Subject: Mecanum drives for our parcel carriers

The postal service is replacing the carriers in its sorting halls with omnidirectional vehicles that can park sideways between racks. We need self-contained mecanum drives: wheel, braked motor and encoder in one unit. Each vehicle takes a diagonal pair of one roller hand from you, 200 pairs a year. The mirrored pair is a separate tender lot, so the 254 mm wheel and the 45-degree rollers are fixed.

Each wheel carries 250 kg. It must give 80 N m continuously and 175 N m briefly, to cross door sills, and reach at least 0.9 m/s. Our drivers supply 48 V for a 750 W motor and 24 V for the brake. With the power off, the drive must hold its share of the load on a 1 in 10 ramp. Vehicles dock by dead reckoning, so lost motion at the tread must stay under 1 mm.

The drive bolts to a steel wall 5 to 8 mm thick, with an 86 mm bored hole and eight 6.6 mm holes on a 98 mm circle. Measured from the wall's inner face, there is 170 mm outward and 180 mm inward. The inner part, leads aside, must fit a channel 130 mm square, centred on the axle. One drive may weigh at most 25 kg, since two fitters lift it into the frame.

The halls run two shifts at 5 to 40 °C. Floors are dusty concrete and are scrubbed wet. Rollers get cut by strapping, so a depot must be able to change one with hand tools while the drive stays on the vehicle.

The units will be built by a precision machine shop. It can cut gear teeth but not grind them.

**Design reasoning**

**What the floor does to the wheel**

The weight on one wheel is 250 × 9.81 = 2,453 N. At 175 N m the tread pushes with 175 / 0.127 = 1,378 N. A free 45-degree roller passes force only along its own axis, so it sees 1,378 / cos 45° = 1.95 kN of thrust, and the wheel is pushed sideways as hard as forward. Near a roller's end, the weight adds about 0.66 kN to the thrust, making 2.6 kN, and the side push grows to 1.5 kN. The contact also wanders 41 mm to either side of the wheel's middle plane. The tilting moment is then 1,500 × 0.127 + 2,453 × 0.041 = 290 N m.

**Design decisions**

1. **Everything on one axle.** Most of the reducer sits inside the wheel's hub and the motor behind the wall.
   - A direct-drive motor loses. With a 100 mm rotor and 15 kPa of gap shear, 80 N m needs 80 / (2π × 0.05² × 15,000) = 0.34 m of stack.
   - A right-angle gearbox loses too. The motor is 109 mm long, and the channel gives 65 mm from the axle to its side.

2. **Eight rollers, 130 long.** The floor passes from one roller to the next at 22.5° from the bottom. The contact then lies √2 × 100 × tan 22.5° + 5.1 = 63.7 mm from the roller's middle, just inside the 65 mm half length. A 229 mm crown keeps the rim round within 0.1 mm. With six rollers the contact would reach 86 mm, where a roller is only 22 mm thick, too thin for a core round a 20 mm bearing.

3. **Rollers held at both ends.** Support in the middle would cut a 20 / cos 45° = 28 mm gap into each tread. Two 20 mm plates of 6061-T6 hold the axles instead.
   - Two flats on each axle end sit in a slot of the plate. About 3 kN on 32 mm² is 94 MPa, against a yield of 240. The M6 screws draw the axle onto the slot's floor, and that grip keeps it from sliding along the slot.
   - The slots open toward the rollers, so the outer plate goes on straight.
   - Each end has a sealed needle cup. The weight at the roller's end puts 2,453 × 118 / 109 = 2.7 kN on one cup, and peak torque brings that to about 3.4 kN. The cup bears 8.5 kN standing.
   - PTFE-faced washers take the thrust: 2,600 N / 198 mm² = 13 MPa.

4. **Moulded TPU treads on steel cores.** Thickness is 5 to 7 mm. Ten grooves key the tread against the thrust. At 3,200 a year, the treads justify a mould.

5. **Two planetary stages, 40:1.** A 3,000 rpm motor then turns the wheel at 75 rpm, which is 1.0 m/s. One stage would need a ring 39 times its sun: under 2 mm of sun in a 72 mm ring.
   - First stage: module 0.8, teeth 12/36/84, 8:1. Second stage: module 1, teeth 18/27/72, 5:1.
   - At peak, each second-stage mesh carries 35,000 / 3 / 9 = 1,300 N. Over 19 mm of face that is about 220 MPa at the sun's root.
   - Suns and planets are case-hardened 16MnCr5 with flanks left as hobbed. The rings are broached in tempered 42CrMo4 and not hardened afterwards, so they stay round.

6. **The wheel's moment crosses no joint inside the reducer.** Two 32908 taper roller bearings stand back to back about the wheel's middle plane, on the output flange's own 40 mm sleeve. The sleeve bends most at the outer bearing's far face, 20 mm off that plane: (1,500 × 127 + 2,453 × 61) / 4,775 = 71 MPa. The carrier's stem runs through the sleeve and brings only torque. A pressed hexagon joins the two without play and sees about 175,000 / (6 × 10.5 × 6.4² / 3) = 203 MPa at the flats' edges, against a yield of 650.
   - The bearings' width tolerances leave 9.70 to 10.34 mm between the cones. Each reducer is therefore gauged and its spacer ground to suit.

7. **A steel reducer housing.** It has to pass the 86 mm hole and hold an 80 mm ring, which leaves 2 mm of wall at the thinnest place. Bending there is 45 MPa. Aluminium would grow away from the ring by 80 × 11.5e-6 × 60 = 0.055 mm over a 60 °C rise, out of a 0.06 mm press.

8. **An 80 mm servo.** The stator is 75 mm outside with a 51 mm bore and a 41 mm stack. At 2.39 N m the 50 mm rotor's gap shear is 2.39 / (2π × 0.025² × 0.041) = 14.8 kPa, moderate for a closed motor. At the wheel that gives 2.39 × 40 × 0.94 = 90 N m. The peak asks 4.65 N m of the motor. The mounting face is the standard one for this frame.

9. **Brake and encoder behind the rotor.** A 2.5 N m spring-applied brake holds 2.5 × 40 = 100 N m at the wheel. A magnet on the shaft's end faces a sensor board under the rear cover.

10. **Leads and dirt.** The motor doesn't turn with the wheel, so no lead crosses a turning joint. Power, brake and encoder leads leave through two caps on top, each lead squeezed in a rubber bush. Radial seals close both ends of the reducer. O-rings close the joint between its two housings and both ends of the motor housing.

**How it is made**

- Hub and plates: turned 6061; the plates' roller seats are then milled.
- Reducer housings, carriers and output flange: turned 42CrMo4; those with bearing seats have them ground in one holding.
- Suns and planets: turned, hobbed and case-hardened, with their bores or journals ground.
- Motor housing: a length of its own extrusion, bored through in one chucking.
- Roller axles: cut from hardened, ground shaft.
- Outer disc and rating plates: laser-cut.
- Encoder cover and lead caps: sintered PA12, without tooling.
- Bought: stator, rotor, brake, bearings, seals, screws, leads and plugs.

**Order of assembly**

1. Press the second ring and the bearing cups into the housing. Gauge the gap and grind the spacer.
2. Press the outer cone onto the output flange, add the spacer, slide them into the housing and press on the inner cone. Then fit the output carrier with its planets. Draw the hexagon home with the locknut.
3. Turn the first carrier, with the second sun, into mesh. Add the input housing, fill 40 g of grease, and screw on the adapter.
4. Build the motor from its front flange back. Zero the encoder before the cover goes on.
5. Slide the motor in, fit its four screws, and tighten the two clamp screws through the adapter's plugged holes.
6. Screw the inner plate to the hub, slide in each roller along its own axis, and add the outer plate.
7. Bolt the drive to the wall. Set the wheel on the output spigot, fit eight M6 screws, then the disc.

**Check against the brief**

| Target | Verdict |
|---|---|
| 254 mm wheel, 45° rollers | Met |
| 250 kg | Axle slots and needle cups hold by the sums above; the sleeve's fatigue under its pressed cone is to be worked out, bearing and tread life to be tested |
| 80 N m continuous | 90 N m by calculation; heat to be tested |
| 175 N m peak | Not shown: the teeth's root and flank strength under uneven sharing has to be worked out; the second ring's press holds about 170 N m against 140, a thin margin that a knurled band backs up; a loss of 0.01 mm uses it up, so the fit still needs a tolerance; that fit and the motor's 4.65 N m are to be tested |
| 0.9 m/s | Met, 1.0 |
| 48 V, 750 W; 24 V brake | Met: 2.39 N m × 314 rad/s = 750 W; whether the drivers give 37 A at peak has to be asked |
| Hold on a 1 in 10 ramp | Met: 31 N m needed, 44 if parked aslant on the ramp, 100 held |
| Lost motion under 1 mm | Teeth give (0.12/9/5 + 0.12/4.8/40) × 127 = 0.42 mm; the rollers' 0.3 mm end play adds 0.3 / cos 45° = 0.42 mm, and the planet bearings a little more, so hardly any margin is left for tolerances; these have to be added up, and the end play cut with graded washers if the total passes 1 mm; to be tested |
| Wall fit | Met: 85.97 mm pilot, eight M6 threads |
| 170 mm out, 180 mm in | Met, 152 and 159 |
| 130 mm channel | Met, 110 across the flange |
| 25 kg | Met by estimate, 22 to 24; to be weighed |
| Dust and wet scrubbing | Open: the encoder cover and lead caps still need gaskets; to be tested |
| 5 to 40 °C, two shifts | Open: see the motor's heat and housing below |
| Roller change on the vehicle | Met: disc and eight screws off, then the wheel opens on the bench |

**Weak spots**

- In 40 °C air at full load I estimate 93 °C on the motor's housing and 115 °C in the winding. The vehicle needs a touch guard there. It isn't in the model, and the postal service has yet to agree to it.
- The motor housing is 2.55 mm thick over the shrunk stator. The tightest fit gives 0.13 / 75 × 70,000 = 121 MPa of hoop stress. With bending I estimate about 217, against a yield of 240. At 5 °C the fit tightens by 0.013 mm, which makes it 239, so the wall must be thickened before release.
- The full 175 N m needs a floor grip of about 0.8. On a wet floor the tread slips first. Crossing wet sills is therefore unsettled until the buyer gives their height and grip.
- Hobbed flanks cost some backlash and noise.
- The mounting screws and the grease port are reached only with the wheel off.

design.py (build123d, millimetres) builds the pieces and their assembly, and ends with product, the parts list, where each made piece names the folder of its shop programs. Its other words: bodies: what moves as one, the first standing still; joins: how the copies of a body hold; joints: a tree, each at 0 in the pose drawn; couples: gears, screws, belts and cables; rolls: how it runs on the floor; cables: drawn only; order: each copy with the way it comes from, and how far; show: about six seconds of the product at work; stands: false if it is held, hung or bolted down; mounted: what a wall, door or bench holds; along: threaded on before the wire is fixed; part_of: the larger machine; yearly: how many are made in a year; spec: the ratings, loads, sizes and flows of such a product; drives: what moves each axis; tools: tool points with their payload; tolerances: datums, sizes and fits that matter, by piece. Part 1 of 3:

FILE: design.py
"""Mecanum drive module, 254 mm: wheel, two-stage planetary reducer and braked servo motor on one axle. Two of one hand make a vehicle's diagonal pair.

Pieces on the axle are drawn along their own Z, which points from the motor to the wheel; Y is up.
A station (..._AT, ..._TO) is a place along the axle, counted from the wheel's middle plane."""

import functools
import math

from build123d import *


# ---------------------------------------------------------------- the pair
WHEEL_D = 254
MODULES = {"near": (0, 0, 0, 5.25), "far": (7, 338, -2.5, 45.75)}  # x, y, heading, and the wheel's angle

# ---------------------------------------------------------------- threads and standard parts
PITCH = {3: 0.5, 4: 0.7, 5: 0.8, 6: 1}
CLEAR = {3: 3.4, 4: 4.5, 5: 5.5, 6: 6.6}
CAP_HEAD = {3: (5.5, 2.5), 4: (7, 3), 5: (8.5, 4), 6: (10, 5)}  # head diameter, key
BUTTON_HEAD = {4: (7.6, 2.2, 2.5), 5: (9.5, 2.75, 3)}  # head diameter, height, key
EDGE = 0.5  # lead-in on bores, spigots and shaft ends
SLIP = 0.03  # clearance of a spigot or a running fit, taken off the shaft
PILOT_PLAY = 0.1  # clearance of the wheel's large pilots; the adapter's have half of it
BELL_PLAY = 0.07  # clearance of the motor's end bells in its housing
TIGHT, SNUG, SHRUNK = 0.03, 0.02, 0.1  # interference of a press fit, of a small ground one, and of the stator, which stays fast at 100 C
K5 = 0.01  # oversize of a journal under a turning inner ring; half of it under a miniature bearing
N7 = 0.015  # undersize of the seat of a turning outer ring
REAM_STOCK, REAM_RUN = 0.2, 0.6  # a reamed hole is drilled this much smaller and deeper
HANGING, STANDING = (Align.CENTER, Align.CENTER, Align.MAX), (Align.CENTER, Align.CENTER, Align.MIN)
LOCK_WASHER = (6.1, 9.9, 1.6)  # DIN 7980 for M6: bore, outside, thickness

# ---------------------------------------------------------------- rollers
ROLLERS, SKEW = 8, 45
ROLLER_D, ROLLER_L, CROWN_R = 54, 130, 229
ROLLER_R = (WHEEL_D - ROLLER_D) / 2  # from the axle to each roller's axis
ROLLER_END_D = ROLLER_D - 2 * (CROWN_R - math.sqrt(CROWN_R**2 - (ROLLER_L / 2) ** 2))
TREAD_LIP, TREAD_EDGE, LIP_MOUTH_D = 2, 0.8, 27  # the tread runs on past the core, and shrouds the roller washers
CORE_L = ROLLER_L - 2 * TREAD_LIP
CORE_D, CORE_END_D, CORE_BORE = 40, 26.5, 18  # crowned steel core under 5 to 7 of tread
CORE_CROWN_R = ((CORE_L / 2) ** 2 + ((CORE_D - CORE_END_D) / 2) ** 2) / (CORE_D - CORE_END_D)
KEYS, KEY_PITCH, KEY_W, KEY_DEPTH = 10, 12, 2, 0.8  # a roller pushes along its axis, so grooves round the core key the tread
ROLLER_BEARING = (14, 20, 16)
CORE_SEAT = ROLLER_BEARING[2] + 0.5  # the cup lies below the core's end, so that it takes no thrust
ROLLER_WASHER, ROLLER_PLAY = (14.2, 26, 1.5), 0.15  # PTFE-faced thrust washer, and the end play beside each
SPACER_D = 24
SEAT = CORE_L / 2 + 4  # from a roller's middle to its seat in the plate
TENON_W, TENON_L, TENON_PLAY, TENON_FREE = 9, 3.5, 0.05, 0.2  # two flats on each end of the axle sit in a slot of the plate; they carry the load and stop it turning
AXLE_L, AXLE_THREAD = 2 * (SEAT + TENON_L), 12

# ---------------------------------------------------------------- wheel frame
WHEEL_W, PLATE_D, PLATE_T, PLATE_EDGE = 128, 238, 20, 2
PLATE_AT = WHEEL_W / 2 - PLATE_T
POCKET_D, POCKET_TAPER, POCKET_DEPTH, POCKET_CORNER = 39, 14, 34, 5  # conical pocket round each roller's end
LUG, NOTCH_D, NOTCH_DEPTH = 12, 16, 24  # metal under each axle screw, and the notch for its head
AXLE_HOLE = 6.4
SLOT_FROM, SLOT_TO = -6, 12  # centres of the slot's ends; it is open toward the rollers, so that the outer plate goes on straight
HUB_D, HUB_BORE, HUB_NECK_BORE, HUB_SPIGOT_D, HUB_EYE = 124, 108, 92, 80, 32
HUB_FLANGE_D, HUB_FLANGE_T = 150, 9
HUB_WEB, HUB_MOUTH_D, HUB_MOUTH = 10, 112, 10  # the mouth clears the mounting screws' heads on a chassis wall of 5 to 8
PLATE_SCREWS, INNER_PCD, OUTER_PCD, PLATE_SINK_D, PLATE_SINK = 8, 138, 108, 11, 8
HUB_THREAD = 15
DOWEL_D, DOWEL_L, DOWEL_HOLE, DOWEL_ANGLE = 6, 12, 7, 22.5  # grooved pins in the hub clock the inner plate and the output flange
DOWEL_STAND = 3  # the output's dowel stands out half as far as the hub's register is deep, so that the spigot centres the wheel first
PIN_SWELL = 0.08  # oversize of a grooved pin in its hole
DISC_D, DISC_T, DISC_SCREWS, DISC_PCD, DISC_THREAD = 214, 1.5, 6, 176, 7.7

# ---------------------------------------------------------------- gearing, 40:1
PRESSURE_ANGLE, BACKLASH, RING_ADDENDUM, PLANETS = 20, 0.03, 0.8, 3
STAGE_1 = dict(module=0.8, sun=12, planet=36, ring=84, shift=0.4, sun_addendum=0.85, width=10)
STAGE_2 = dict(module=1, sun=18, planet=27, ring=72, shift=0, sun_addendum=1, width=20)
TOOTH_LEAD = 0.8  # chamfer on the ends of all teeth, which slide into mesh
RING_1_D, RING_2_D, RING_GRIP, RING_KNURL = 74, 80, 0.06, 6  # each ring is pressed to a shoulder, and a knurled band bites in last
NEEDLES = (12, 15, 10)  # K 12x15x10 cage: one in a first planet, two in a second
THRUST_WASHER = (12.1, 18, 1)
PIN_D, PLANET_PLAY = NEEDLES[0], 0.2  # the pins are the needles' inner race, ground to h5 for planets bored to H6
PIN_HEAD_D, PIN_HEAD_T, PIN_STUB_D, PIN_STUB_L, PIN_MOUTH = 17, 2, 8, 11, 0.3  # a first pin stops on the shoulder above its stub
CARRIER_1_AT, CARRIER_1_TO, CARRIER_1_D = -70, -58, 56
CARRIER_FLOAT = 0.5  # the first carrier floats between the pilot bearing and the input housing's wall, which its pins' heads meet
CARRIER_2_AT, CARRIER_2_D, CHEEK_T, CHEEK_BORE = -30, 64, 5, 22  # a cage in one piece, which holds each second pin at both ends
WINDOW_W, WINDOW_R, WINDOW_FLOOR = 38, 4.5, 5  # the planets go in from the side
WINDOW_L = STAGE_2["width"] + 2 * THRUST_WASHER[2] + PLANET_PLAY
PIN_2_L, PIN_2_HOLE = 36, PIN_D - TIGHT
SUN_HEX, SUN_RECESS_D, SUN_RECESS, SUN_SUNK, SUN_THREAD = 13, 19, 5, 0.3, 8.2  # the hexagon is pressed in and ends below the recess, so that the screw clamps the carrier
SUN_WASHER = (5.5, 18, 2)  # ISO 7094 for M5
PILOT_BEARING = (8, 16, 5)  # 688-2Z; the sun slides in its inner ring
SUN_1_AT, SUN_1_TO, SUN_SHANK_D, SUN_SHANK_L = -82, -71, 7, 13  # a ground shank centres the first sun
SUN_KNURL_D, SUN_KNURL_L, SUN_KNURL_GRIP = 8, 4, 0.05  # and a knurled collar drives it, at whatever angle it goes in

# ---------------------------------------------------------------- reducer
FLANGE_D, FLANGE_AT, FLANGE_TO = 110, -93, -84
PILOT_D, PILOT_L, BODY_D, BODY_TO = 86, 10, 85, 30  # only the pilot fits the chassis wall; the body passes it freely
SPIGOT_D, NOSE_PLAY = 81, 0.2  # the input housing's nose enters loosely while the first sun finds its mesh
MOUNT_SCREWS, MOUNT_PCD, MOUNT_ANGLE = 8, 98, 0
RING_1_TO, RING_2_AT = -69, -56
OUTPUT_BEARING, CUP_W, BEARING_SHOULDER = (40, 62, 15), 12, 9.6  # 32908 taper rollers, back to back, and the housing's shoulder between their cups
# With the cups pressed in, a pair's width tolerances leave 9.70 to 10.34 between the cones. Each reducer is gauged, and its spacer is ground to suit; a middling pair is drawn
BEARING_GAP, SPACER_BLANK = 10, 10.6
CONE_GROWTH, PRELOAD_TRAVEL = 0.035, 0.025  # by which the cones' press fit widens that gap, and by which a preload of 1.5 kN closes it
BEARING_TO = BEARING_GAP / 2 + OUTPUT_BEARING[2]
OUTPUT_SEAL, INPUT_SEAL = (60, 75, 8), (17, 40, 7)
GREASE_PORT_AT, GREASE_PLUG, GREASE_BORE = -24, (6, 6), 66  # the port is reached with the wheel off
OUTPUT_D, OUTPUT_RECESS, OUTPUT_PCD, OUTPUT_SCREWS, OUTPUT_THREAD = 63, 31.5, 50, 8, 11.6  # flange of a 90 mm planetary reducer
OUTPUT_TO, OUTPUT_HEX, HEX_AT, HEX_TO = 42, 24, 24, 35  # the hexagon has no play: the locknut draws it home
STEM_D, SLEEVE_AT = 28, 1 - BEARING_TO  # both cones sit on the flange's own sleeve; the carrier's stem runs through it and brings only torque
LOCKNUT, NUT_RING = (17, 28, 8.7), (17.2, 31, 5)  # GUK M17x1 at 90 N m, on a ring that spans the hexagon; it clamps cones and spacer
HEX_MOUTH, RECESS_AT = HEX_AT + 0.5, HEX_TO + 0.5
NUT_AT = RECESS_AT + NUT_RING[2]
NUT_START = 4  # the thread stands this far out of the ring as the hexagon enters, so that the nut can draw it home
THREAD_TO = NUT_AT + HEX_TO - HEX_MOUTH + NUT_START
COVER_FLANGE_D, COVER_FLANGE_T, NECK_D = 108, 4.5, 82
NECK_SCREWS, NECK_PCD, NECK_ANGLE = 8, 92, 22.5
NECK_DOWEL_D, NECK_DOWEL_L, NECK_DOWEL_ANGLE = 3, 8, 191.5  # on the mounting circle
NECK_DOWEL_SEAT, NECK_DOWEL_HOLE = 5.2, 3  # shut in between blind holes in the two flanges
INPUT_BEARING, INPUT_BEARING_AT = (25, 47, 12), -108  # 6005-2RS
O_RING_CORD, O_RING_GROOVE, O_RING_DEPTH = 2, 2.6, 1.6
ADAPTER_AT, ADAPTER_TO, ADAPTER_D, ADAPTER_BEVEL = -134, -109, 98, 3
ADAPTER_WEB, ADAPTER_PILOT_D, ADAPTER_PCD, ADAPTER_THREAD = 7, 54, 62, 6.2
CLAMP_D, CLAMP_FROM, CLAMP_TO, CLAMP_SLIT, SLIT_TO = 44, -128, -115, 1.5, -110
CLAMP_OFFSET, CLAMP_SEAT, CLAMP_STEP = 15.5, 7, 10.5  # the two screws lie this far beside the axle, and bear this far from the slit
CLAMP_AT = (CLAMP_FROM + CLAMP_TO) / 2
PLUG_D, PLUG_HEAD_D, PLUG_HEAD_T, PLUG_L = 10, 14, 1.5, 4
RUBBER_GRIP = 0.3  # oversize of a rubber plug, bush or seal in its hole

# ---------------------------------------------------------------- motor
FRAME = 80
MOTOR_PILOT_D, MOTOR_PILOT_L, MOTOR_PCD, SHAFT_D, SHAFT_L = 70, 3, 90, 19, 35  # standard face of an 80 mm servo motor
MOTOR_THREAD = 10.5
FRAME_FLAT, FRAME_RIB, FRAME_RIB_H, FRAME_ROOT_R = 22, 27, 35.5, 4.5  # the corners are relieved for the mounting screws
FRONT_D, FRONT_AT = 104, -141
BELL_TO, BELL_AT, COVER_AT = -228, -235, -243
TIE = (21, 35.5)  # the end screws stand pinwheel-wise in the frame's shoulders
TIE_NOTCH, TIE_SINK, TIE_THREAD = 6.5, 3.5, 7.5
STATOR_D, STATOR_BORE, STACK_AT, STACK_TO, SLOTS = 75, 51, -187, -146, 12
STATOR_SEAT_BAND = [-0.03, 0]  # the seat may only be tighter than drawn, since the warm housing grows away from the stator
WINDING_D, WINDING_BORE, WINDING_L, STATOR_TOOTH, COIL_BUILD = 68, 54, 7, 7, 5
WINDING_CLEAR, FRONT_BOSS_D = 1, 44  # the coils' front ends lie in a recess of the front flange, round its bearing's boss
ROTOR_D, ROTOR_BORE, POLES = 50, 24, 10
ROTOR_GRIP = 0.04  # oversize of the rotor's seat, r6 in its H7 bore: this fit alone carries the motor's torque
COLLAR_D, COLLAR_L, ABUTMENT_D = 26, 1.5, 24  # the rotor stops on the shaft's collar; a lower step meets only the front bearing's inner ring
FRONT_CORD, FRONT_GROOVE, FRONT_GROOVE_DEPTH, FRONT_LAND = 1.5, 2, 1.2, 1  # O-ring on the front flange's spigot
REAR_BORE, BELL_SPIGOT_TO, BELL_RECESS_D, BELL_RECESS = 70, -219, 52, 5
FRONT_BEARING, FRONT_BEARING_AT, FRONT_EYE = (20, 37, 9), -143.5, 33  # 6904-2RS, and the bore of its shoulder
REAR_BEARING, REAR_FLOAT = (12, 28, 8), 0.5  # 6001-2Z; its outer ring slides, clear of the brake
WAVE_SPRING, WAVE_STRIP, WAVE_FREE = (22, 27.6, 0.8), 0.25, 2  # bore, outside, fitted height; its strip and its free height
BRAKE_D, BRAKE_L, BRAKE_PCD, BRAKE_BORE, BRAKE_FLAT = 62, 21, 42, 15, 6.5
BRAKE_HUB_AT, BRAKE_HUB_TO, BRAKE_ANGLE = -206, -196, 30
BRAKE_FLOAT = 1  # the shaft's shoulder stands clear of the disc's hub, so that the disc slides on to the end plate
BRAKE_LEAD_D, BRAKE_LEAD = 4, (-4.5, 21)
BRAKE_SLEEVE = (2.6, BRAKE_LEAD_D + RUBBER_GRIP, BELL_SPIGOT_TO - BELL_AT - BELL_RECESS)  # lines the brake lead's hole
SHAFT_AT, HOLDER_D, HOLDER_L, HOLDER_STUD, HOLDER_THREAD, HOLDER_FLATS = -227.5, 10, 5, 7, 8.5, 8
MAGNET = (6, 2.5)
BOARD_D, BOARD_T, BOARD_PCD, BOARD_HOLE, BOARD_SOCKET = 68, 1.6, 60, 3.2, (4.5, 20)  # the socket is on the rear face, under the cover
COVER_BORE, COVER_WALL, WIRE_SLOT = 71, 2.5, 16
CAP_H, CAP_ROOF, CAP_SINK_D, CAP_SINK = 10, 1.5, 6.2, 2.5
BUSH_WALL, BUSH_L, BUSH_SQUEEZE, CAP_RIB = 1, 4, 0.8, 1.2  # each lead lies in a rubber bush between two ribs, and its cap squeezes it onto the frame
CAP_WALL = BUSH_L + 2 * CAP_RIB
POWER_CAP = dict(w=27, start=-197, end=-180, screws=19, screws_at=-189.5, room=9, corner=1.5, lead=7.5, leads_at=[0])
SIGNAL_CAP = dict(w=36, start=-243, end=-224, screws=28, screws_at=(BELL_AT + BELL_TO) / 2, room=18, corner=5, lead=5.5, leads_at=[-4.5, 4.5])
POWER_HOLE_D, POWER_HOLE_AT, CAP_THREAD = 8, -192, 6
GROMMET, PHASE_PCD = (6.2, POWER_HOLE_D + RUBBER_GRIP, 5), 3.6  # lines the phase wires' hole, which they pass as a bundle
LABEL, LABEL_CORNER, LABELS_AT = (37, 30, 0.5), 1.5, (-201, -160.5)

# DIN 471 and DIN 472 circlips: groove diameter, groove width, thickness, the ring's free edge
SHAFT_CLIP = {20: (19, 1.3, 1.2, 24), 25: (23.9, 1.3, 1.2, 29.5)}
BORE_CLIP = {37: (39, 1.6, 1.5, 32), 47: (49.5, 1.85, 1.75, 41)}


# ================================================================ outlines
class Turned:
    """A stepped round body. It starts at a station, which is the piece's origin; each step is (diameter, station where it ends), and a third number is its edge break."""

    def __init__(self, start, outside, inside=()):
        self.start = start
        self.length = self.z(outside[-1][1])
        self.outside = self.steps(outside)
        self.inside = self.steps(inside or [(0, outside[-1][1])])

    def z(self, station):
        return round(station - self.start, 4)

    def steps(self, rows):
        ends = [self.z(row[1]) for row in rows]
        return [(row[0], z0, z1, row[2] if len(row) > 2 else EDGE) for row, z0, z1 in zip(rows, [0] + ends, ends)]

    @staticmethod
    def contour(steps, side):
        """Corners (radius, z) of the outside (side 1) or the bore (side -1), with every standing edge chamfered."""
        points = []
        for k, (d, z0, z1, edge) in enumerate(steps):
            corners = []
            for other, z, way in ((steps[k - 1] if k else None, z0, 1), (steps[k + 1] if k + 1 < len(steps) else None, z1, -1)):
                rise = 2 * edge if other is None else side * (d - other[0]) / 2
                c = min(edge, edge if other is None else other[3], rise if rise < 0.6 else rise / 2) if rise > 0.1 else 0
                corners.append([(d / 2 - side * c, z), (d / 2, z + way * c)][::way] if d and c > 0 else [(d / 2, z)])
            points += corners[0] + corners[1]
        return [p for p, before in zip(points, [None] + points) if before is None or math.dist(p, before) > 1e-6]

    def section(self):
        with BuildSketch(Plane.XZ) as sketch:
            with BuildLine():
                Polyline(*self.contour(self.outside, 1), *self.contour(self.inside, -1)[::-1], close=True)
            make_face()
        return sketch.sketch

    def face(self, station, way=1):
        """The plane at a station, looking toward the wheel (1) or the motor (-1)."""
        return Plane((0, 0, self.z(station)), x_dir=(1, 0, 0), z_dir=(0, 0, way))

    @property
    def place(self):
        return Pos(0, 0, self.start)


def polar(radius, angle):
    return (radius * math.cos(math.radians(angle)), radius * math.sin(math.radians(angle)))


def circle(pcd, count, angle=0):
    return [polar(pcd / 2, angle + 360 * k / count) for k in range(count)]


def quarters(x, y):
    return [(x, y), (-y, x), (-x, -y), (y, -x)]


def tap_drill(size):
    return size - PITCH[size]


def drill_depth(size, thread):
    """Depth of the full diameter under a blind thread."""
    return thread + 1.6 * PITCH[size]


def blind_hole(d, depth, core=None, core_depth=None):
    """Solid of a drilled hole that runs down from its origin and ends in the drill's point; a thread has a narrower core below it."""
    core, core_depth = core or d, core_depth or depth
    step = [(core / 2, -depth), (core / 2, -core_depth)] if core != d else []
    with BuildSketch(Plane.XZ) as sketch:
        with BuildLine():
            Polyline((0, 0), (d / 2, 0), (d / 2, -depth), *step, (0, -core_depth - core / 2 * math.tan(math.radians(20))), close=True)
        make_face()
    with BuildPart() as hole:
        revolve(sketch.sketch, Axis.Z)
    return hole.part


def tapped_hole(size, thread):
    return blind_hole(size, thread, tap_drill(size), drill_depth(size, thread))


def reamed_hole(d, depth):
    return blind_hole(d, depth, d - REAM_STOCK, depth + REAM_RUN)


def on(z, points, way=1):
    """Places on a face at height z that looks along +Z (1) or -Z (-1)."""
    return [Pos(x, y, z) * Rot(0 if way > 0 else 180, 0, 0) for x, y in points]


def teeth_of(stage, gear):
    """Teeth, shift, root and tip radius, and the thinning of the teeth. The ring is given as the gear that fills its hole."""
    m, count = stage["module"], stage[gear]
    shift = stage["shift"] if gear == "sun" else -stage["shift"]
    low, high = (RING_ADDENDUM, 1.25) if gear == "ring" else (1.25, stage["sun_addendum"] if gear == "sun" else 1)
    return count, shift, m * (count / 2 + shift - low), m * (count / 2 + shift + high), -BACKLASH if gear == "ring" else BACKLASH


def flank(stage, gear, steps=2):
    """One flank from root to tip, as (radius, angle from the tooth's middle)."""
    count, shift, root, tip, thinning = teeth_of(stage, gear)
    m, alpha = stage["module"], math.radians(PRESSURE_ANGLE)
    base = m * count / 2 * math.cos(alpha)
    half = (math.pi / 2 + 2 * shift * math.tan(alpha) - thinning / m) / count + math.tan(alpha) - alpha
    first = max(root, base)
    radii = [first + (tip - first) * k / steps for k in range(steps + 1)]
    points = [(r, math.degrees(half - math.tan(math.acos(base / r)) + math.acos(base / r))) for r in radii]
    return [(root, points[0][1])] * (root < base) + points


def ring_phase(stage):
    return 0 if stage["planet"] % 2 else 180 / stage["ring"]


def gear_outline(stage, gear):
    """Involute teeth, the first one on +X."""
    side, pitch = flank(stage, gear), 360 / stage[gear]
    edges = []
    for k in range(stage[gear]):
        middle = k * pitch + (ring_phase(stage) if gear == "ring" else 0)
        for way in (-1, 1):
            points = [polar(r, middle + way * angle) for r, angle in side]
            edges += [Edge.make_three_point_arc(*points[-3:])] + [Edge.make_line(*points[:2])] * (len(points) > 3)
        (root, foot), (tip, land) = side[0], side[-1]
        edges.append(Edge.make_three_point_arc(*(polar(tip, middle + a) for a in (-land, 0, land))))
        edges.append(Edge.make_three_point_arc(*(polar(root, middle + a) for a in (foot, pitch / 2, pitch - foot))))
    face = Face(Wire(edges))
    return face if face.normal_at().Z > 0 else -face


def tip_d(stage, gear):
    """The diameter to which a gear's blank is turned, or a ring is bored."""
    return round(2 * teeth_of(stage, gear)[2 if gear == "ring" else 3], 3)


def orbit(stage):
    return stage["module"] * (stage["sun"] + stage["planet"]) / 2


def ratio(stage):
    return 1 + stage["ring"] / stage["sun"]


def frame_corners():
    """Corners of the motor's section, anticlockwise; the third of every five is the root of a relief."""
    corner = [(FRAME / 2, FRAME_FLAT), (FRAME_RIB_H, FRAME_RIB), (FRAME_RIB, FRAME_RIB), (FRAME_RIB, FRAME_RIB_H), (FRAME_FLAT, FRAME / 2)]
    return [quarters(x, y)[k] for k in range(4) for x, y in corner]


def frame_section():
    with BuildSketch() as sketch:
        Polygon(*frame_corners(), align=None)
        fillet(sketch.vertices().sort_by_distance((0, 0))[:4], FRAME_ROOT_R)
    return sketch.sketch


def tie_points(hand):
    """Screws of the two end bells (hand -1) and of the cover (hand 1)."""
    return quarters(hand * TIE[0], TIE[1])


def tie_notches(hand):
    """Notches for those screws' heads, open to the flats."""
    with BuildSketch() as sketch:
        with PolarLocations(0, 4):
            with Locations((hand * TIE[0], TIE[1] + TIE_NOTCH / 2)):
                SlotCenterToCenter(TIE_NOTCH, TIE_NOTCH, rotation=90)
    return sketch.sketch


def roller_frame(k):
    """Roller k in the wheel: its origin is the roller's middle, its Z the roller's axis."""
    return Rot(0, 0, 360 * k / ROLLERS) * Pos(0, ROLLER_R, 0) * Rot(0, SKEW, 0)


# ================================================================ rollers
CORE = Turned(-CORE_L / 2, [(CORE_D, CORE_L / 2)],
              [(ROLLER_BEARING[1] - N7, CORE_SEAT - CORE_L / 2, 0.3), (CORE_BORE, CORE_L / 2 - CORE_SEAT), (ROLLER_BEARING[1] - N7, CORE_L / 2, 0.3)])
AXLE = Turned(-AXLE_L / 2, [(ROLLER_BEARING[0], AXLE_L / 2)])  # hardened shaft, ground to h6 as sold: the needles' race
END_SPACER = Turned(CORE_L / 2 + ROLLER_WASHER[2] + ROLLER_PLAY, [(SPACER_D, SEAT, 0.3)], [(ROLLER_BEARING[0] - TIGHT, SEAT, 0.3)])
KEYS_AT = [KEY_PITCH * (k - (KEYS - 1) / 2) for k in range(KEYS)]


def core_d(s):
    """The core's diameter at a place along the roller, counted from its middle."""
    return CORE_D - 2 * (CORE_CROWN_R - math.sqrt(CORE_CROWN_R**2 - s**2))


def key_d(s):
    return round(core_d(s) - 2 * KEY_DEPTH, 1)


def core_outline():
    """Half section of the core without its bore, about the roller's middle."""
    end = CORE_L / 2
    with BuildSketch(Plane.XZ) as outline:
        with BuildLine():
            ThreePointArc((CORE_END_D / 2, -end), (CORE_D / 2, 0), (CORE_END_D / 2, end))
            Polyline((CORE_END_D / 2, -end), (0, -end), (0, end), (CORE_END_D / 2, end))
        make_face()
        with Locations(*((key_d(s) / 2, s) for s in KEYS_AT)):
            Rectangle(2 * KEY_DEPTH, KEY_W, align=(Align.MIN, Align.CENTER), mode=Mode.SUBTRACT)
    return outline.sketch


def make_roller_core():
    # Its outside is degreased, phosphated and sprayed with bonding agent before the tread is moulded on
    with BuildPart() as core:
        revolve(Pos(0, 0, CORE_L / 2) * core_outline(), Axis.Z)
        with BuildSketch(Plane.XZ):
            with BuildLine():
                Polyline((0, 0), *Turned.contour(CORE.inside, -1), (0, CORE_L), close=True)
            make_face()
        revolve(axis=Axis.Z, mode=Mode.SUBTRACT)
    return core.part


def make_roller_tread():
    end, core = ROLLER_L / 2, CORE_L / 2
    with BuildPart() as tread:
        with BuildSketch(Plane.XZ) as section:
            with BuildLine():
                RadiusArc((ROLLER_END_D / 2, -end), (ROLLER_END_D / 2, end), -CROWN_R)
                Polyline((ROLLER_END_D / 2, -end), (LIP_MOUTH_D / 2, -end), (CORE_END_D / 2, -core), (CORE_END_D / 2, core), (LIP_MOUTH_D / 2, end), (ROLLER_END_D / 2, end))
            make_face()
            fillet(section.vertices().sort_by(Axis.X)[-2:], TREAD_EDGE)
        revolve(section.sketch - core_outline(), Axis.Z)
    return tread.part


def make_roller_axle():
    flat, shoulder, r = (TENON_W - TENON_PLAY) / 2, TENON_L + TENON_FREE, ROLLER_BEARING[0] / 2
    with BuildPart() as axle:
        revolve(AXLE.section(), Axis.Z)
        with BuildSketch(Plane.YZ):  # the flats, each with its lead-in
            for z, way in ((0, 1), (AXLE.length, -1)):
                for side in (-1, 1):
                    with BuildLine():
                        Polyline(*((side * y, z + way * h) for y, h in ((flat - EDGE, 0), (flat, EDGE), (flat, shoulder), (r + 1, shoulder), (r + 1, 0))), close=True)
                    make_face()
        extrude(amount=r, both=True, mode=Mode.SUBTRACT)
        with Locations(*on(AXLE.length, [(0, 0)]), *on(0, [(0, 0)], -1)):
            add(tapped_hole(6, AXLE_THREAD), mode=Mode.SUBTRACT)
    return axle.part


def make_end_spacer():
    with BuildPart() as spacer:
        revolve(END_SPACER.section(), Axis.Z)
    return spacer.part


# ================================================================ wheel frame
HUB_AT, HUB_TO = -WHEEL_W / 2 - HUB_FLANGE_T, OUTPUT_TO + HUB_WEB
HUB = Turned(HUB_AT, [(HUB_FLANGE_D, -WHEEL_W / 2, 1), (HUB_D - PILOT_PLAY, -PLATE_AT), (HUB_D - 2, PLATE_AT), (HUB_SPIGOT_D - PILOT_PLAY, HUB_TO)],
             [(HUB_MOUTH_D, HUB_AT + HUB_MOUTH, 1), (HUB_BORE, 20, 1), (HUB_NECK_BORE, OUTPUT_TO - 6, 1), (OUTPUT_D, OUTPUT_TO), (HUB_EYE, HUB_TO)])
INNER_PLATE = Turned(PLATE_AT, [(PLATE_D, WHEEL_W / 2)], [(HUB_D, WHEEL_W / 2, 0.8)])  # drawn like the outer plate, and fitted turned over
OUTER_PLATE = Turned(PLATE_AT, [(PLATE_D, WHEEL_W / 2)], [(HUB_SPIGOT_D, WHEEL_W / 2, 0.8)])
INNER_SCREWS, OUTER_SCREWS = circle(INNER_PCD, PLATE_SCREWS), circle(OUTER_PCD, PLATE_SCREWS)
OUTPUT_HOLES, DISC_HOLES = circle(OUTPUT_PCD, OUTPUT_SCREWS), circle(DISC_PCD, DISC_SCREWS, 15)
INNER_DOWEL, OUTPUT_DOWEL = (polar(pcd / 2, DOWEL_ANGLE) for pcd in (INNER_PCD, OUTPUT_PCD))
INNER_PLATE_DOWEL = (-INNER_DOWEL[0], INNER_DOWEL[1])


def make_hub():
    with BuildPart() as hub:
        revolve(HUB.section(), Axis.Z)
        with Locations(*on(HUB_FLANGE_T, INNER_SCREWS + [INNER_DOWEL])):
            Cylinder(3, HUB_FLANGE_T, align=HANGING, mode=Mode.SUBTRACT)  # M6 threads and the dowel's hole
        with Locations(*on(HUB.z(PLATE_AT), OUTER_SCREWS)):
            add(tapped_hole(6, HUB_THREAD), mode=Mode.SUBTRACT)
        with Locations(*on(HUB.length, OUTPUT_HOLES)):
            Cylinder(CLEAR[6] / 2, HUB_WEB, align=HANGING, mode=Mode.SUBTRACT)
        with Locations(*on(HUB.length, [OUTPUT_DOWEL])):
            Cylinder(DOWEL_D / 2, HUB_WEB, align=HANGING, mode=Mode.SUBTRACT)
    return hub.part


def plate_rim():
    """Corners (radius, z) of a plate's rim, from the rollers' side outward."""
    r = PLATE_D / 2
    return [(r - EDGE, 0), (r, EDGE), (r, PLATE_T - PLATE_EDGE), (r - PLATE_EDGE, PLATE_T)]


def seat_frame(k):
    """Seat k in a plate: its origin is the middle of the seat, its Z the roller's axis, looking out of the wheel."""
    return Pos(0, 0, -PLATE_AT) * roller_frame(k) * Pos(0, 0, SEAT)


def roller_seat():
    """What one roller takes out of a plate: the pocket, the slot for the axle's end, the screw's hole and the notch for its head."""
    mouth = POCKET_D / 2 + POCKET_DEPTH * math.tan(math.radians(POCKET_TAPER))
    with BuildPart() as seat:
        with BuildSketch(Plane.XZ) as section:
            with BuildLine():
                Polyline((0, -POCKET_DEPTH), (mouth, -POCKET_DEPTH), (POCKET_D / 2, 0), (AXLE_HOLE / 2, 0), (AXLE_HOLE / 2, LUG), (NOTCH_D / 2, LUG),
                         (NOTCH_D / 2, LUG + NOTCH_DEPTH), (0, LUG + NOTCH_DEPTH), close=True)
            make_face()
            fillet(section.vertices().sort_by_distance((POCKET_D / 2, 0))[0], POCKET_CORNER)
        revolve(axis=Axis.Z)
        with BuildSketch():
            with Locations(((SLOT_FROM + SLOT_TO) / 2, 0)):
                SlotCenterToCenter(SLOT_TO - SLOT_FROM, TENON_W)
        extrude(amount=TENON_L)
    return seat.part


@functools.cache
def side_plate(blank):
    with BuildPart() as plate:
        with BuildSketch(Plane.XZ):
            with BuildLine():
                Polyline(*plate_rim(), *Turned.contour(blank.inside, -1)[::-1], close=True)
            make_face()
        revolve(axis=Axis.Z)
        with Locations(*(seat_frame(k) for k in range(ROLLERS))):
            add(roller_seat(), mode=Mode.SUBTRACT)
    return plate.part


def make_inner_plate():
    with BuildPart() as plate:
        add(side_plate(INNER_PLATE))
        with Locations(*on(0, INNER_SCREWS, -1)):
            CounterBoreHole(CLEAR[6] / 2, PLATE_SINK_D / 2, PLATE_SINK)
        with Locations(*on(PLATE_T, [INNER_PLATE_DOWEL])):
            add(reamed_hole(DOWEL_D, DOWEL_HOLE), mode=Mode.SUBTRACT)
    return plate.part


def make_outer_plate():
    """It turns in the play of its screws until the floors of its slots bear on the axles' ends; the axles clock it."""
    with BuildPart() as plate:
        add(side_plate(OUTER_PLATE))
        with Locations(*on(PLATE_T, OUTER_SCREWS)):
            CounterBoreHole(CLEAR[6] / 2, PLATE_SINK_D / 2, PLATE_SINK)
        with Locations(*on(PLATE_T, DISC_HOLES)):
            add(tapped_hole(4, DISC_THREAD), mode=Mode.SUBTRACT)
    return plate.part


def make_outer_disc():
    with BuildPart() as disc:
        with BuildSketch():
            Circle(DISC_D / 2)
            with Locations(*DISC_HOLES):
                Circle(CLEAR[4] / 2, mode=Mode.SUBTRACT)
        extrude(amount=DISC_T)
    return disc.part


# ================================================================ reducer
RING_2_TO, SEAL_AT = CARRIER_2_AT + 1, BODY_TO - OUTPUT_SEAL[2]
HOUSING = Turned(FLANGE_AT, [(FLANGE_D, FLANGE_TO), (PILOT_D - SLIP, FLANGE_TO + PILOT_L), (BODY_D, BODY_TO)],
                 [(SPIGOT_D, RING_2_AT, 0.8), (RING_2_D, RING_2_TO), (CARRIER_2_D + 4, 1 - BEARING_TO), (OUTPUT_BEARING[1] - TIGHT, -BEARING_SHOULDER / 2),
                  (56, BEARING_SHOULDER / 2), (OUTPUT_BEARING[1] - TIGHT, SEAL_AT), (OUTPUT_SEAL[1], BODY_TO, 0.8)])
RING_1 = Turned(SUN_1_AT, [(RING_1_D + RING_GRIP, RING_1_TO)], [(tip_d(STAGE_1, "ring"), RING_1_TO, TOOTH_LEAD)])
RING_2 = Turned(RING_2_AT, [(RING_2_D + RING_GRIP, RING_2_TO)], [(tip_d(STAGE_2, "ring"), RING_2_TO, TOOTH_LEAD)])
PIN_1_JOURNAL = STAGE_1["width"] + 2 * THRUST_WASHER[2] + PLANET_PLAY  # the pins' stations count from the face of their carrier
PIN_1 = Turned(-PIN_1_JOURNAL - PIN_HEAD_T, [(PIN_HEAD_D, -PIN_1_JOURNAL, 0.3), (PIN_D, 0, 0.3), (PIN_STUB_D + TIGHT, PIN_STUB_L)])
PIN_2 = Turned(-WINDOW_L - CHEEK_T, [(PIN_D, PIN_2_L - WINDOW_L - CHEEK_T)])
WALL_TO = CARRIER_1_AT + PIN_1.start - CARRIER_FLOAT
INPUT_SEAL_AT = WALL_TO - INPUT_SEAL[2] - 0.5
MOUNT_HOLES, NECK_HOLES = circle(MOUNT_PCD, MOUNT_SCREWS, MOUNT_ANGLE), circle(NECK_PCD, NECK_SCREWS, NECK_ANGLE)
NECK_DOWEL = polar(MOUNT_PCD / 2, NECK_DOWEL_ANGLE)
NECK_TO, INPUT_BEARING_TO = FLANGE_AT - COVER_FLANGE_T, INPUT_BEARING_AT + INPUT_BEARING[2]
INPUT_CLIP, O_RING_AT = BORE_CLIP[INPUT_BEARING[1]], FLANGE_AT + 3
INPUT_HOUSING = Turned(ADAPTER_TO - 4,
                       [(ADAPTER_PILOT_D - PILOT_PLAY / 2, ADAPTER_TO), (NECK_D, NECK_TO), (COVER_FLANGE_D, FLANGE_AT), (SPIGOT_D - SLIP, O_RING_AT),
                        (SPIGOT_D - 2 * O_RING_DEPTH, O_RING_AT + O_RING_GROOVE, 0), (SPIGOT_D - SLIP, FLANGE_TO), (SPIGOT_D - NOSE_PLAY, RING_1_TO, 0.8)],
                       [(INPUT_BEARING[1], INPUT_BEARING_AT - INPUT_CLIP[1]), (INPUT_CLIP[0], INPUT_BEARING_AT, 0), (INPUT_BEARING[1], INPUT_BEARING_TO),
                        (INPUT_SEAL[1] - 2, INPUT_SEAL_AT, 0.3), (INPUT_SEAL[1], WALL_TO), (62, SUN_1_AT), (RING_1_D, RING_1_TO)])
ADAPTER = Turned(ADAPTER_AT, [(ADAPTER_D, ADAPTER_TO - ADAPTER_WEB), (ADAPTER_D, ADAPTER_TO, ADAPTER_BEVEL)],
                 [(MOTOR_PILOT_D + PILOT_PLAY / 2, ADAPTER_TO - ADAPTER_WEB), (ADAPTER_PILOT_D, ADAPTER_TO)])  # F8 for the standard 70 h7 pilot
ADAPTER_HOLES, MOTOR_HOLES = circle(ADAPTER_PCD, 4), circle(MOTOR_PCD, 4, 45)
HUB_CLIP = SHAFT_CLIP[INPUT_BEARING[0]]
CLAMP_HUB = Turned(CLAMP_FROM,
                   [(CLAMP_D, CLAMP_TO), (30, INPUT_BEARING_AT), (INPUT_BEARING[0] + K5, INPUT_BEARING_TO), (HUB_CLIP[0], INPUT_BEARING_TO + HUB_CLIP[1], 0),
                    (INPUT_BEARING[0] - SLIP, INPUT_BEARING_TO + 3), (INPUT_SEAL[0], SUN_1_AT, 0.8)],
                   [(SHAFT_D, ADAPTER_AT + SHAFT_L + 2), (SUN_SHANK_D + 2, ADAPTER_AT + SHAFT_L + 3, 0), (SUN_SHANK_D, SUN_1_AT - SUN_KNURL_L - 0.5, 0.3), (SUN_KNURL_D, SUN_1_AT, 0.3)])
SUN_1 = Turned(SUN_1_AT - SUN_SHANK_L,
               [(SUN_SHANK_D + SNUG, SUN_1_AT - SUN_KNURL_L), (SUN_KNURL_D + SUN_KNURL_GRIP, SUN_1_AT, 0.3), (tip_d(STAGE_1, "sun"), SUN_1_TO, TOOTH_LEAD)])
SUN_2 = Turned(CARRIER_1_AT + SUN_RECESS + SUN_SUNK,
               [(14.6, CARRIER_1_TO, 0.9), (tip_d(STAGE_2, "sun"), CARRIER_2_AT - 1, TOOTH_LEAD), (10.4, CARRIER_2_AT, TOOTH_LEAD), (PILOT_BEARING[0] - SLIP, CARRIER_2_AT + PILOT_BEARING[2])])
CARRIER_1 = Turned(CARRIER_1_AT, [(CARRIER_1_D, CARRIER_1_TO)], [(SUN_RECESS_D, CARRIER_1_AT + SUN_RECESS, 0.3), (SUN_HEX, CARRIER_1_TO, 0)])
CARRIER_2 = Turned(CARRIER_2_AT - WINDOW_L - CHEEK_T,
                   [(CARRIER_2_D, -BEARING_TO), (STEM_D - SLIP, HEX_AT), (STEM_D - 0.8, HEX_TO, 1.8), (LOCKNUT[0] - 1.6, HEX_TO + 1, 1.8),
                    (LOCKNUT[0] - 1.6, HEX_TO + 2, 0), (LOCKNUT[0], THREAD_TO, 0.8)],
                   [(CHEEK_BORE, CARRIER_2_AT), (PILOT_BEARING[1] - K5, CARRIER_2_AT + PILOT_BEARING[2], 0.3), (13, CARRIER_2_AT + PILOT_BEARING[2] + 1.5, 0), (0, THREAD_TO)])
PRELOAD_SPACER = Turned(-BEARING_GAP / 2, [(46, BEARING_GAP / 2, 0.3)], [(OUTPUT_BEARING[0] + 0.2, BEARING_GAP / 2, 0.3)])
CLAMP_RING = Turned(RECESS_AT, [(NUT_RING[1], NUT_AT, 0.3)], [(NUT_RING[0], NUT_AT, 0.3)])
OUTPUT_FLANGE = Turned(SLEEVE_AT, [(OUTPUT_BEARING[0] + K5, BEARING_TO), (48, BEARING_TO + 1, 0), (OUTPUT_SEAL[0], OUTPUT_TO - 9, 1), (OUTPUT_D - PILOT_PLAY, OUTPUT_TO, 0.8)],
                       [(STEM_D, HEX_MOUTH), (OUTPUT_HEX, RECESS_AT, 0), (OUTPUT_RECESS, OUTPUT_TO)])


def spacer_length(gauged):
    """The preload spacer for a reducer whose cones, seated in its cups on a sliding gauge mandrel, stand that far apart."""
    return round(gauged + CONE_GROWTH - PRELOAD_TRAVEL, 3)


def planet_blank(stage):
    return Turned(0, [(tip_d(stage, "planet"), stage["width"], TOOTH_LEAD)], [(NEEDLES[1], stage["width"], 0.3)])


def pin_holes(stage):
    return circle(2 * orbit(stage), PLANETS)


def make_reducer_housing():
    with BuildPart() as housing:
        revolve(HOUSING.section(), Axis.Z)
        with BuildSketch():
            for points, d in ((MOUNT_HOLES, 6), (NECK_HOLES, 5)):
                with Locations(*points):
                    Circle(d / 2)
        extrude(amount=FLANGE_TO - FLANGE_AT, mode=Mode.SUBTRACT)
        with Locations(*on(0, [NECK_DOWEL], -1)):
            add(reamed_hole(NECK_DOWEL_D, NECK_DOWEL_SEAT), mode=Mode.SUBTRACT)
        with BuildSketch(Plane.XZ):
            with Locations((0, HOUSING.z(GREASE_PORT_AT))):
                Circle(GREASE_PLUG[0] / 2)
        extrude(amount=-BODY_D / 2, mode=Mode.SUBTRACT)
    return housing.part


def ring_gear(blank, stage):
    with BuildPart() as ring:
        revolve(blank.section(), Axis.Z)
        extrude(gear_outline(stage, "ring"), blank.length, mode=Mode.SUBTRACT)
    return ring.part


def make_first_ring():
    return ring_gear(RING_1, STAGE_1)


def make_second_ring():
    return ring_gear(RING_2, STAGE_2)


def make_input_housing():
    with BuildPart() as housing:
        revolve(INPUT_HOUSING.section(), Axis.Z)
        with BuildSketch(INPUT_HOUSING.face(NECK_TO)):
            for points, d in ((MOUNT_HOLES, CLEAR[6]), (NECK_HOLES, CLEAR[5])):
                with Locations(*points):
                    Circle(d / 2)
        extrude(amount=COVER_FLANGE_T, mode=Mode.SUBTRACT)
        with Locations(*on(INPUT_HOUSING.z(FLANGE_AT), [NECK_DOWEL])):
            Cylinder(NECK_DOWEL_D / 2, NECK_DOWEL_HOLE, align=HANGING, mode=Mode.SUBTRACT)
            Cylinder((NECK_DOWEL_D - REAM_STOCK) / 2, NECK_DOWEL_HOLE + REAM_RUN, align=HANGING, mode=Mode.SUBTRACT)
        with Locations(*on(INPUT_HOUSING.z(ADAPTER_TO), ADAPTER_HOLES, -1)):
            add(tapped_hole(4, ADAPTER_THREAD), mode=Mode.SUBTRACT)
    return housing.part


def make_motor_adapter():
    with BuildPart() as adapter:
        revolve(ADAPTER.section(), Axis.Z)
        Box(FRAME, FRAME, ADAPTER.length, align=STANDING, mode=Mode.INTERSECT)
        with Locations(*on(0, MOTOR_HOLES, -1)):
            add(tapped_hole(5, MOTOR_THREAD), mode=Mode.SUBTRACT)
        with Locations(*on(ADAPTER.length, ADAPTER_HOLES)):
            Cylinder(CLEAR[4] / 2, ADAPTER_WEB, align=HANGING, mode=Mode.SUBTRACT)
        for turn in (0, 180):  # a way for the key to each clamp screw
            with Locations(Rot(0, 0, turn) * Pos(-CLAMP_OFFSET, 0, ADAPTER.z(CLAMP_AT)) * Rot(-90, 0, 0)):
                Cylinder(PLUG_D / 2, FRAME / 2, align=STANDING, mode=Mode.SUBTRACT)
    return adapter.part


def make_clamp_hub():
    with BuildPart() as hub:
        revolve(CLAMP_HUB.section(), Axis.Z)
        with BuildSketch():
            Rectangle(CLAMP_D + 2, CLAMP_SLIT)
        extrude(amount=CLAMP_HUB.z(SLIT_TO), mode=Mode.SUBTRACT)
        with BuildSketch():  # a flat for each screw's head
            with PolarLocations(0, 2):
                with Locations((-CLAMP_STEP, CLAMP_SEAT)):
                    Rectangle(CLAMP_D / 2, CLAMP_D / 2, align=(Align.MAX, Align.MIN))
        extrude(amount=CLAMP_HUB.z(INPUT_BEARING_AT), mode=Mode.SUBTRACT)
        for turn in (0, 180):
            with Locations(Rot(0, 0, turn) * Pos(-CLAMP_OFFSET, 0, CLAMP_HUB.z(CLAMP_AT)) * Rot(-90, 0, 0)):
                Cylinder(CLEAR[5] / 2, CLAMP_D / 2, align=STANDING, mode=Mode.SUBTRACT)
                Cylinder(5 / 2, CLAMP_D / 2, align=HANGING, mode=Mode.SUBTRACT)
    return hub.part


def cut_teeth(stage, gear, z):
    """The ring of tooth gaps that the hob takes out of a blank."""
    return Plane.XY.offset(z) * (Face(Wire.make_circle(tip_d(stage, gear) / 2 + 1)) - gear_outline(stage, gear))


def make_first_sun():
    with BuildPart() as sun:
        revolve(SUN_1.section(), Axis.Z)
        extrude(cut_teeth(STAGE_1, "sun", SUN_SHANK_L), SUN_1.length - SUN_SHANK_L, mode=Mode.SUBTRACT)
    return sun.part

def make_second_sun():
    _, start, end, _ = SUN_2.outside[1]
    with BuildPart() as sun:
        revolve(SUN_2.section(), Axis.Z)
        extrude(cut_teeth(STAGE_2, "sun", start), end - start, mode=Mode.SUBTRACT)
        with BuildSketch():
            Circle(SUN_HEX)
            RegularPolygon((SUN_HEX + SNUG) / 2, 6, major_radius=False, mode=Mode.SUBTRACT)
        extrude(amount=start, mode=Mode.SUBTRACT)
        with Locations(*on(0, [(0, 0)], -1)):
            add(tapped_hole(5, SUN_THREAD), mode=Mode.SUBTRACT)
    return sun.part


def planet(stage):
    with BuildPart() as gear:
        revolve(planet_blank(stage).section(), Axis.Z)
        extrude(cut_teeth(stage, "planet", 0), stage["width"], mode=Mode.SUBTRACT)
    return gear.part


def make_first_planet():
    return planet(STAGE_1)


def make_second_planet():
    return planet(STAGE_2)


def make_first_pin():
    with BuildPart() as pin:
        revolve(PIN_1.section(), Axis.Z)
    return pin.part


def make_second_pin():
    with BuildPart() as pin:
        revolve(PIN_2.section(), Axis.Z)
    return pin.part


def make_first_carrier():
    with BuildPart() as carrier:
        revolve(CARRIER_1.section(), Axis.Z)
        with BuildSketch():
            RegularPolygon(SUN_HEX / 2, 6, major_radius=False)
        extrude(amount=CARRIER_1.length, mode=Mode.SUBTRACT)
        with Locations(*on(0, pin_holes(STAGE_1), -1)):
            CounterSinkHole(PIN_STUB_D / 2, PIN_STUB_D / 2 + PIN_MOUTH, counter_sink_angle=90)
    return carrier.part


def make_output_carrier():
    with BuildPart() as carrier:
        revolve(CARRIER_2.section(), Axis.Z)
        with BuildSketch(CARRIER_2.face(HEX_AT)):
            Circle(OUTPUT_HEX)
            RegularPolygon((OUTPUT_HEX + SNUG) / 2, 6, major_radius=False, mode=Mode.SUBTRACT)
        extrude(amount=HEX_TO - HEX_AT, mode=Mode.SUBTRACT)
        with BuildSketch(Plane.YZ.offset(WINDOW_FLOOR), mode=Mode.PRIVATE) as outline:
            with Locations((0, CHEEK_T + WINDOW_L / 2)):
                RectangleRounded(WINDOW_W, WINDOW_L, WINDOW_R)
        window = extrude(outline.sketch, CARRIER_2_D / 2, mode=Mode.PRIVATE)
        with PolarLocations(0, PLANETS):
            add(window, mode=Mode.SUBTRACT)
        with Locations(*on(0, pin_holes(STAGE_2), -1)):
            CounterSinkHole(PIN_2_HOLE / 2, PIN_2_HOLE / 2 + PIN_MOUTH, counter_sink_angle=90)
    return carrier.part


def make_preload_spacer():
    with BuildPart() as spacer:
        revolve(PRELOAD_SPACER.section(), Axis.Z)
    return spacer.part


def make_clamp_ring():
    with BuildPart() as ring:
        revolve(CLAMP_RING.section(), Axis.Z)
    return ring.part


def make_output_flange():
    with BuildPart() as flange:
        revolve(OUTPUT_FLANGE.section(), Axis.Z)
        with BuildSketch():
            RegularPolygon(OUTPUT_HEX / 2, 6, major_radius=False)
        extrude(amount=OUTPUT_FLANGE.length, mode=Mode.SUBTRACT)
        with Locations(*on(OUTPUT_FLANGE.length, OUTPUT_HOLES)):
            add(tapped_hole(6, OUTPUT_THREAD), mode=Mode.SUBTRACT)
        with Locations(*on(OUTPUT_FLANGE.length, [OUTPUT_DOWEL])):
            add(reamed_hole(DOWEL_D, DOWEL_HOLE), mode=Mode.SUBTRACT)
    return flange.part


# ================================================================ motor
FRONT_BEARING_TO, REAR_BEARING_AT = FRONT_BEARING_AT + FRONT_BEARING[2], BELL_SPIGOT_TO - REAR_FLOAT - REAR_BEARING[2]
FRONT_CLIP, MOTOR_CLIP, BELL_O_RING_AT = BORE_CLIP[FRONT_BEARING[1]], SHAFT_CLIP[FRONT_BEARING[0]], BELL_TO + 3
STATOR_SEAT, FRONT_O_RING_AT = STATOR_D - SHRUNK, FRONT_AT - FRONT_LAND - FRONT_GROOVE
FRONT_RECESS_D, FRONT_RECESS_TO = WINDING_D + 2 * WINDING_CLEAR, STACK_TO + WINDING_L + WINDING_CLEAR
FRONT = Turned(FRONT_O_RING_AT - FRONT_LAND,
               [(STATOR_SEAT - BELL_PLAY, FRONT_O_RING_AT, 0.3), (STATOR_SEAT - 2 * FRONT_GROOVE_DEPTH, FRONT_AT - FRONT_LAND, 0),
                (STATOR_SEAT - BELL_PLAY, FRONT_AT), (FRONT_D, ADAPTER_AT), (MOTOR_PILOT_D - SLIP, ADAPTER_AT + MOTOR_PILOT_L)],
               [(FRONT_EYE, FRONT_BEARING_AT), (FRONT_BEARING[1], FRONT_BEARING_TO), (FRONT_CLIP[0], FRONT_BEARING_TO + FRONT_CLIP[1], 0), (FRONT_BEARING[1], ADAPTER_AT + MOTOR_PILOT_L)])
MOTOR_HOUSING = Turned(BELL_TO, [(FRONT_D, FRONT_AT, 0)], [(REAR_BORE, STACK_AT, 0.8), (STATOR_SEAT, FRONT_AT, 0.8)])
BELL = Turned(BELL_AT, [(FRONT_D, BELL_TO, 0), (REAR_BORE - BELL_PLAY, BELL_O_RING_AT), (REAR_BORE - 2 * O_RING_DEPTH, BELL_O_RING_AT + O_RING_GROOVE, 0), (REAR_BORE - BELL_PLAY, BELL_SPIGOT_TO)],
              [(BELL_RECESS_D, BELL_AT + BELL_RECESS), (20, REAR_BEARING_AT - WAVE_SPRING[2]), (REAR_BEARING[1], BELL_SPIGOT_TO)])
SHAFT = Turned(SHAFT_AT,
               [(REAR_BEARING[0] + K5, BELL_SPIGOT_TO - REAR_FLOAT, 0.3), (BRAKE_BORE - SLIP, BRAKE_HUB_TO + BRAKE_FLOAT), (20, STACK_AT), (ROTOR_BORE + ROTOR_GRIP, STACK_TO),
                (COLLAR_D, STACK_TO + COLLAR_L, 0.3), (ABUTMENT_D, FRONT_BEARING_AT, 0.3),
                (FRONT_BEARING[0] + K5, FRONT_BEARING_TO), (MOTOR_CLIP[0], FRONT_BEARING_TO + MOTOR_CLIP[1], 0), (FRONT_BEARING[0] - SLIP, ADAPTER_AT + MOTOR_PILOT_L),
                (SHAFT_D - 0.01, ADAPTER_AT + SHAFT_L)])
HOLDER = Turned(SHAFT_AT - HOLDER_L, [(HOLDER_D, SHAFT_AT, 0.3), (3.8, SHAFT_AT + 1.5, 0), (5, SHAFT_AT + HOLDER_STUD, 0.6)],
                [(MAGNET[0] + 0.05, SHAFT_AT - HOLDER_L + MAGNET[1], 0.3), (0, SHAFT_AT + HOLDER_STUD)])
BRAKE_HOLES, BOARD_HOLES = circle(BRAKE_PCD, 3, BRAKE_ANGLE), circle(BOARD_PCD, 2)


def cap_screws(cap):
    return (-cap["screws"] / 2, cap["screws"] / 2)


def lead_height(cap):
    """From the top flat to the middle of a lead in its squeezed bush."""
    return cap["lead"] / 2 + BUSH_WALL - BUSH_SQUEEZE / 2


def on_top(blank, station, xs):
    """Places on the motor's top flat."""
    return [Pos(x, FRAME / 2, blank.z(station)) * Rot(-90, 0, 0) for x in xs]


def make_front_flange():
    with BuildPart() as flange:
        revolve(FRONT.section(), Axis.Z)
        Box(FRAME, FRAME, FRONT.length, align=STANDING, mode=Mode.INTERSECT)
        with BuildSketch():  # room for the coils' ends
            Circle(FRONT_RECESS_D / 2)
            Circle(FRONT_BOSS_D / 2, mode=Mode.SUBTRACT)
        extrude(amount=FRONT.z(FRONT_RECESS_TO), mode=Mode.SUBTRACT)
        with Locations(*MOTOR_HOLES):
            Hole(CLEAR[5] / 2)
        with Locations(*tie_points(-1)):
            Hole(CLEAR[3] / 2)
        extrude(FRONT.face(ADAPTER_AT - TIE_SINK) * tie_notches(-1), TIE_SINK, mode=Mode.SUBTRACT)
    return flange.part


def make_motor_housing():
    with BuildPart() as housing:
        extrude(frame_section(), MOTOR_HOUSING.length)
        revolve(MOTOR_HOUSING.section(), Axis.Z, mode=Mode.INTERSECT)
        with Locations(*on(0, tie_points(-1), -1), *on(MOTOR_HOUSING.length, tie_points(-1))):
            add(tapped_hole(3, TIE_THREAD), mode=Mode.SUBTRACT)
        with Locations(*on_top(MOTOR_HOUSING, POWER_CAP["screws_at"], cap_screws(POWER_CAP))):
            Cylinder(3 / 2, FRAME / 4, align=HANGING, mode=Mode.SUBTRACT)
        with Locations(*on_top(MOTOR_HOUSING, POWER_HOLE_AT, [0])):
            Cylinder(POWER_HOLE_D / 2, FRAME / 4, align=HANGING, mode=Mode.SUBTRACT)
    return housing.part


def make_rear_bell():
    with BuildPart() as bell:
        extrude(frame_section(), BELL.length)
        revolve(BELL.section(), Axis.Z, mode=Mode.INTERSECT)
        extrude(tie_notches(-1), TIE_SINK, mode=Mode.SUBTRACT)
        with BuildSketch():  # way for the brake's wires
            with Locations((0, FRAME / 2)):
                Rectangle(WIRE_SLOT, FRAME / 2)
            with Locations((0, BELL_RECESS_D / 2)):
                Rectangle(WIRE_SLOT, FRAME / 4)
        extrude(amount=BELL_RECESS, mode=Mode.SUBTRACT)
        with Locations(*tie_points(-1), *BRAKE_HOLES):
            Hole(CLEAR[3] / 2)
        with Locations(*tie_points(1)):
            Hole(3 / 2)
        with Locations(BRAKE_LEAD):
            Hole(BRAKE_LEAD_D / 2)
        with Locations(*on(0, BOARD_HOLES, -1), *on_top(BELL, SIGNAL_CAP["screws_at"], cap_screws(SIGNAL_CAP))):
            add(tapped_hole(3, CAP_THREAD), mode=Mode.SUBTRACT)
    return bell.part


def make_encoder_cover():
    with BuildPart() as cover:
        extrude(frame_section(), BELL_AT - COVER_AT)
        chamfer(cover.faces().sort_by(Axis.Z)[0].edges(), 0.8)
        with Locations((0, 0, COVER_WALL)):
            Cylinder(COVER_BORE / 2, BELL_AT - COVER_AT, align=STANDING, mode=Mode.SUBTRACT)
        with Locations((0, FRAME / 2, COVER_WALL)):  # way for the encoder's wires; it is open toward the bell, so that the cover goes on after they are plugged in
            Box(WIRE_SLOT, FRAME / 2, BELL_AT - COVER_AT, align=STANDING, mode=Mode.SUBTRACT)
        extrude(tie_notches(1), TIE_SINK + 1, mode=Mode.SUBTRACT)
        with Locations(*tie_points(1)):
            Hole(CLEAR[3] / 2)
    return cover.part


def cap_arches(cap, y, width, height):
    """An arch over each lead, open toward the frame."""
    with BuildSketch(Plane.XZ.offset(-y)) as arches:
        with Locations(*((x, 0) for x in cap["leads_at"])):
            SlotOverall(2 * height, width, rotation=90)
    return arches.sketch


def outlet_cap(cap):
    """A lead's outlet. It stands on the motor's top flat with its Z up, is set down over the leads, and they leave its front wall toward -Y."""
    length, screws_y = cap["end"] - cap["start"], cap["end"] - cap["screws_at"]
    with BuildPart() as body:
        with BuildSketch() as plan:
            Rectangle(cap["w"], length, align=(Align.CENTER, Align.MIN))
            chamfer(plan.vertices().group_by(Axis.Y)[-1], cap["corner"])
            fillet(plan.vertices().group_by(Axis.Y)[0], 1.5)
        extrude(amount=CAP_H)
        chamfer(body.faces().sort_by(Axis.Z)[-1].edges(), 0.6)
        with BuildSketch():
            with Locations((0, CAP_WALL)):
                Rectangle(cap["room"], length - CAP_WALL - CAP_ROOF, align=(Align.CENTER, Align.MIN))
        extrude(amount=CAP_H - CAP_ROOF, mode=Mode.SUBTRACT)
        extrude(cap_arches(cap, 0, cap["lead"] + 0.2, lead_height(cap) + cap["lead"] / 2 + 0.1), CAP_WALL, dir=(0, 1, 0), mode=Mode.SUBTRACT)
        extrude(cap_arches(cap, CAP_RIB, cap["lead"] + 2 * BUSH_WALL, 2 * lead_height(cap)), BUSH_L, dir=(0, 1, 0), mode=Mode.SUBTRACT)
        with Locations(*on(CAP_H, [(x, screws_y) for x in cap_screws(cap)])):
            CounterBoreHole(CLEAR[3] / 2, CAP_SINK_D / 2, CAP_SINK)
    return body.part


def make_power_outlet():
    return outlet_cap(POWER_CAP)


def make_signal_outlet():
    return outlet_cap(SIGNAL_CAP)
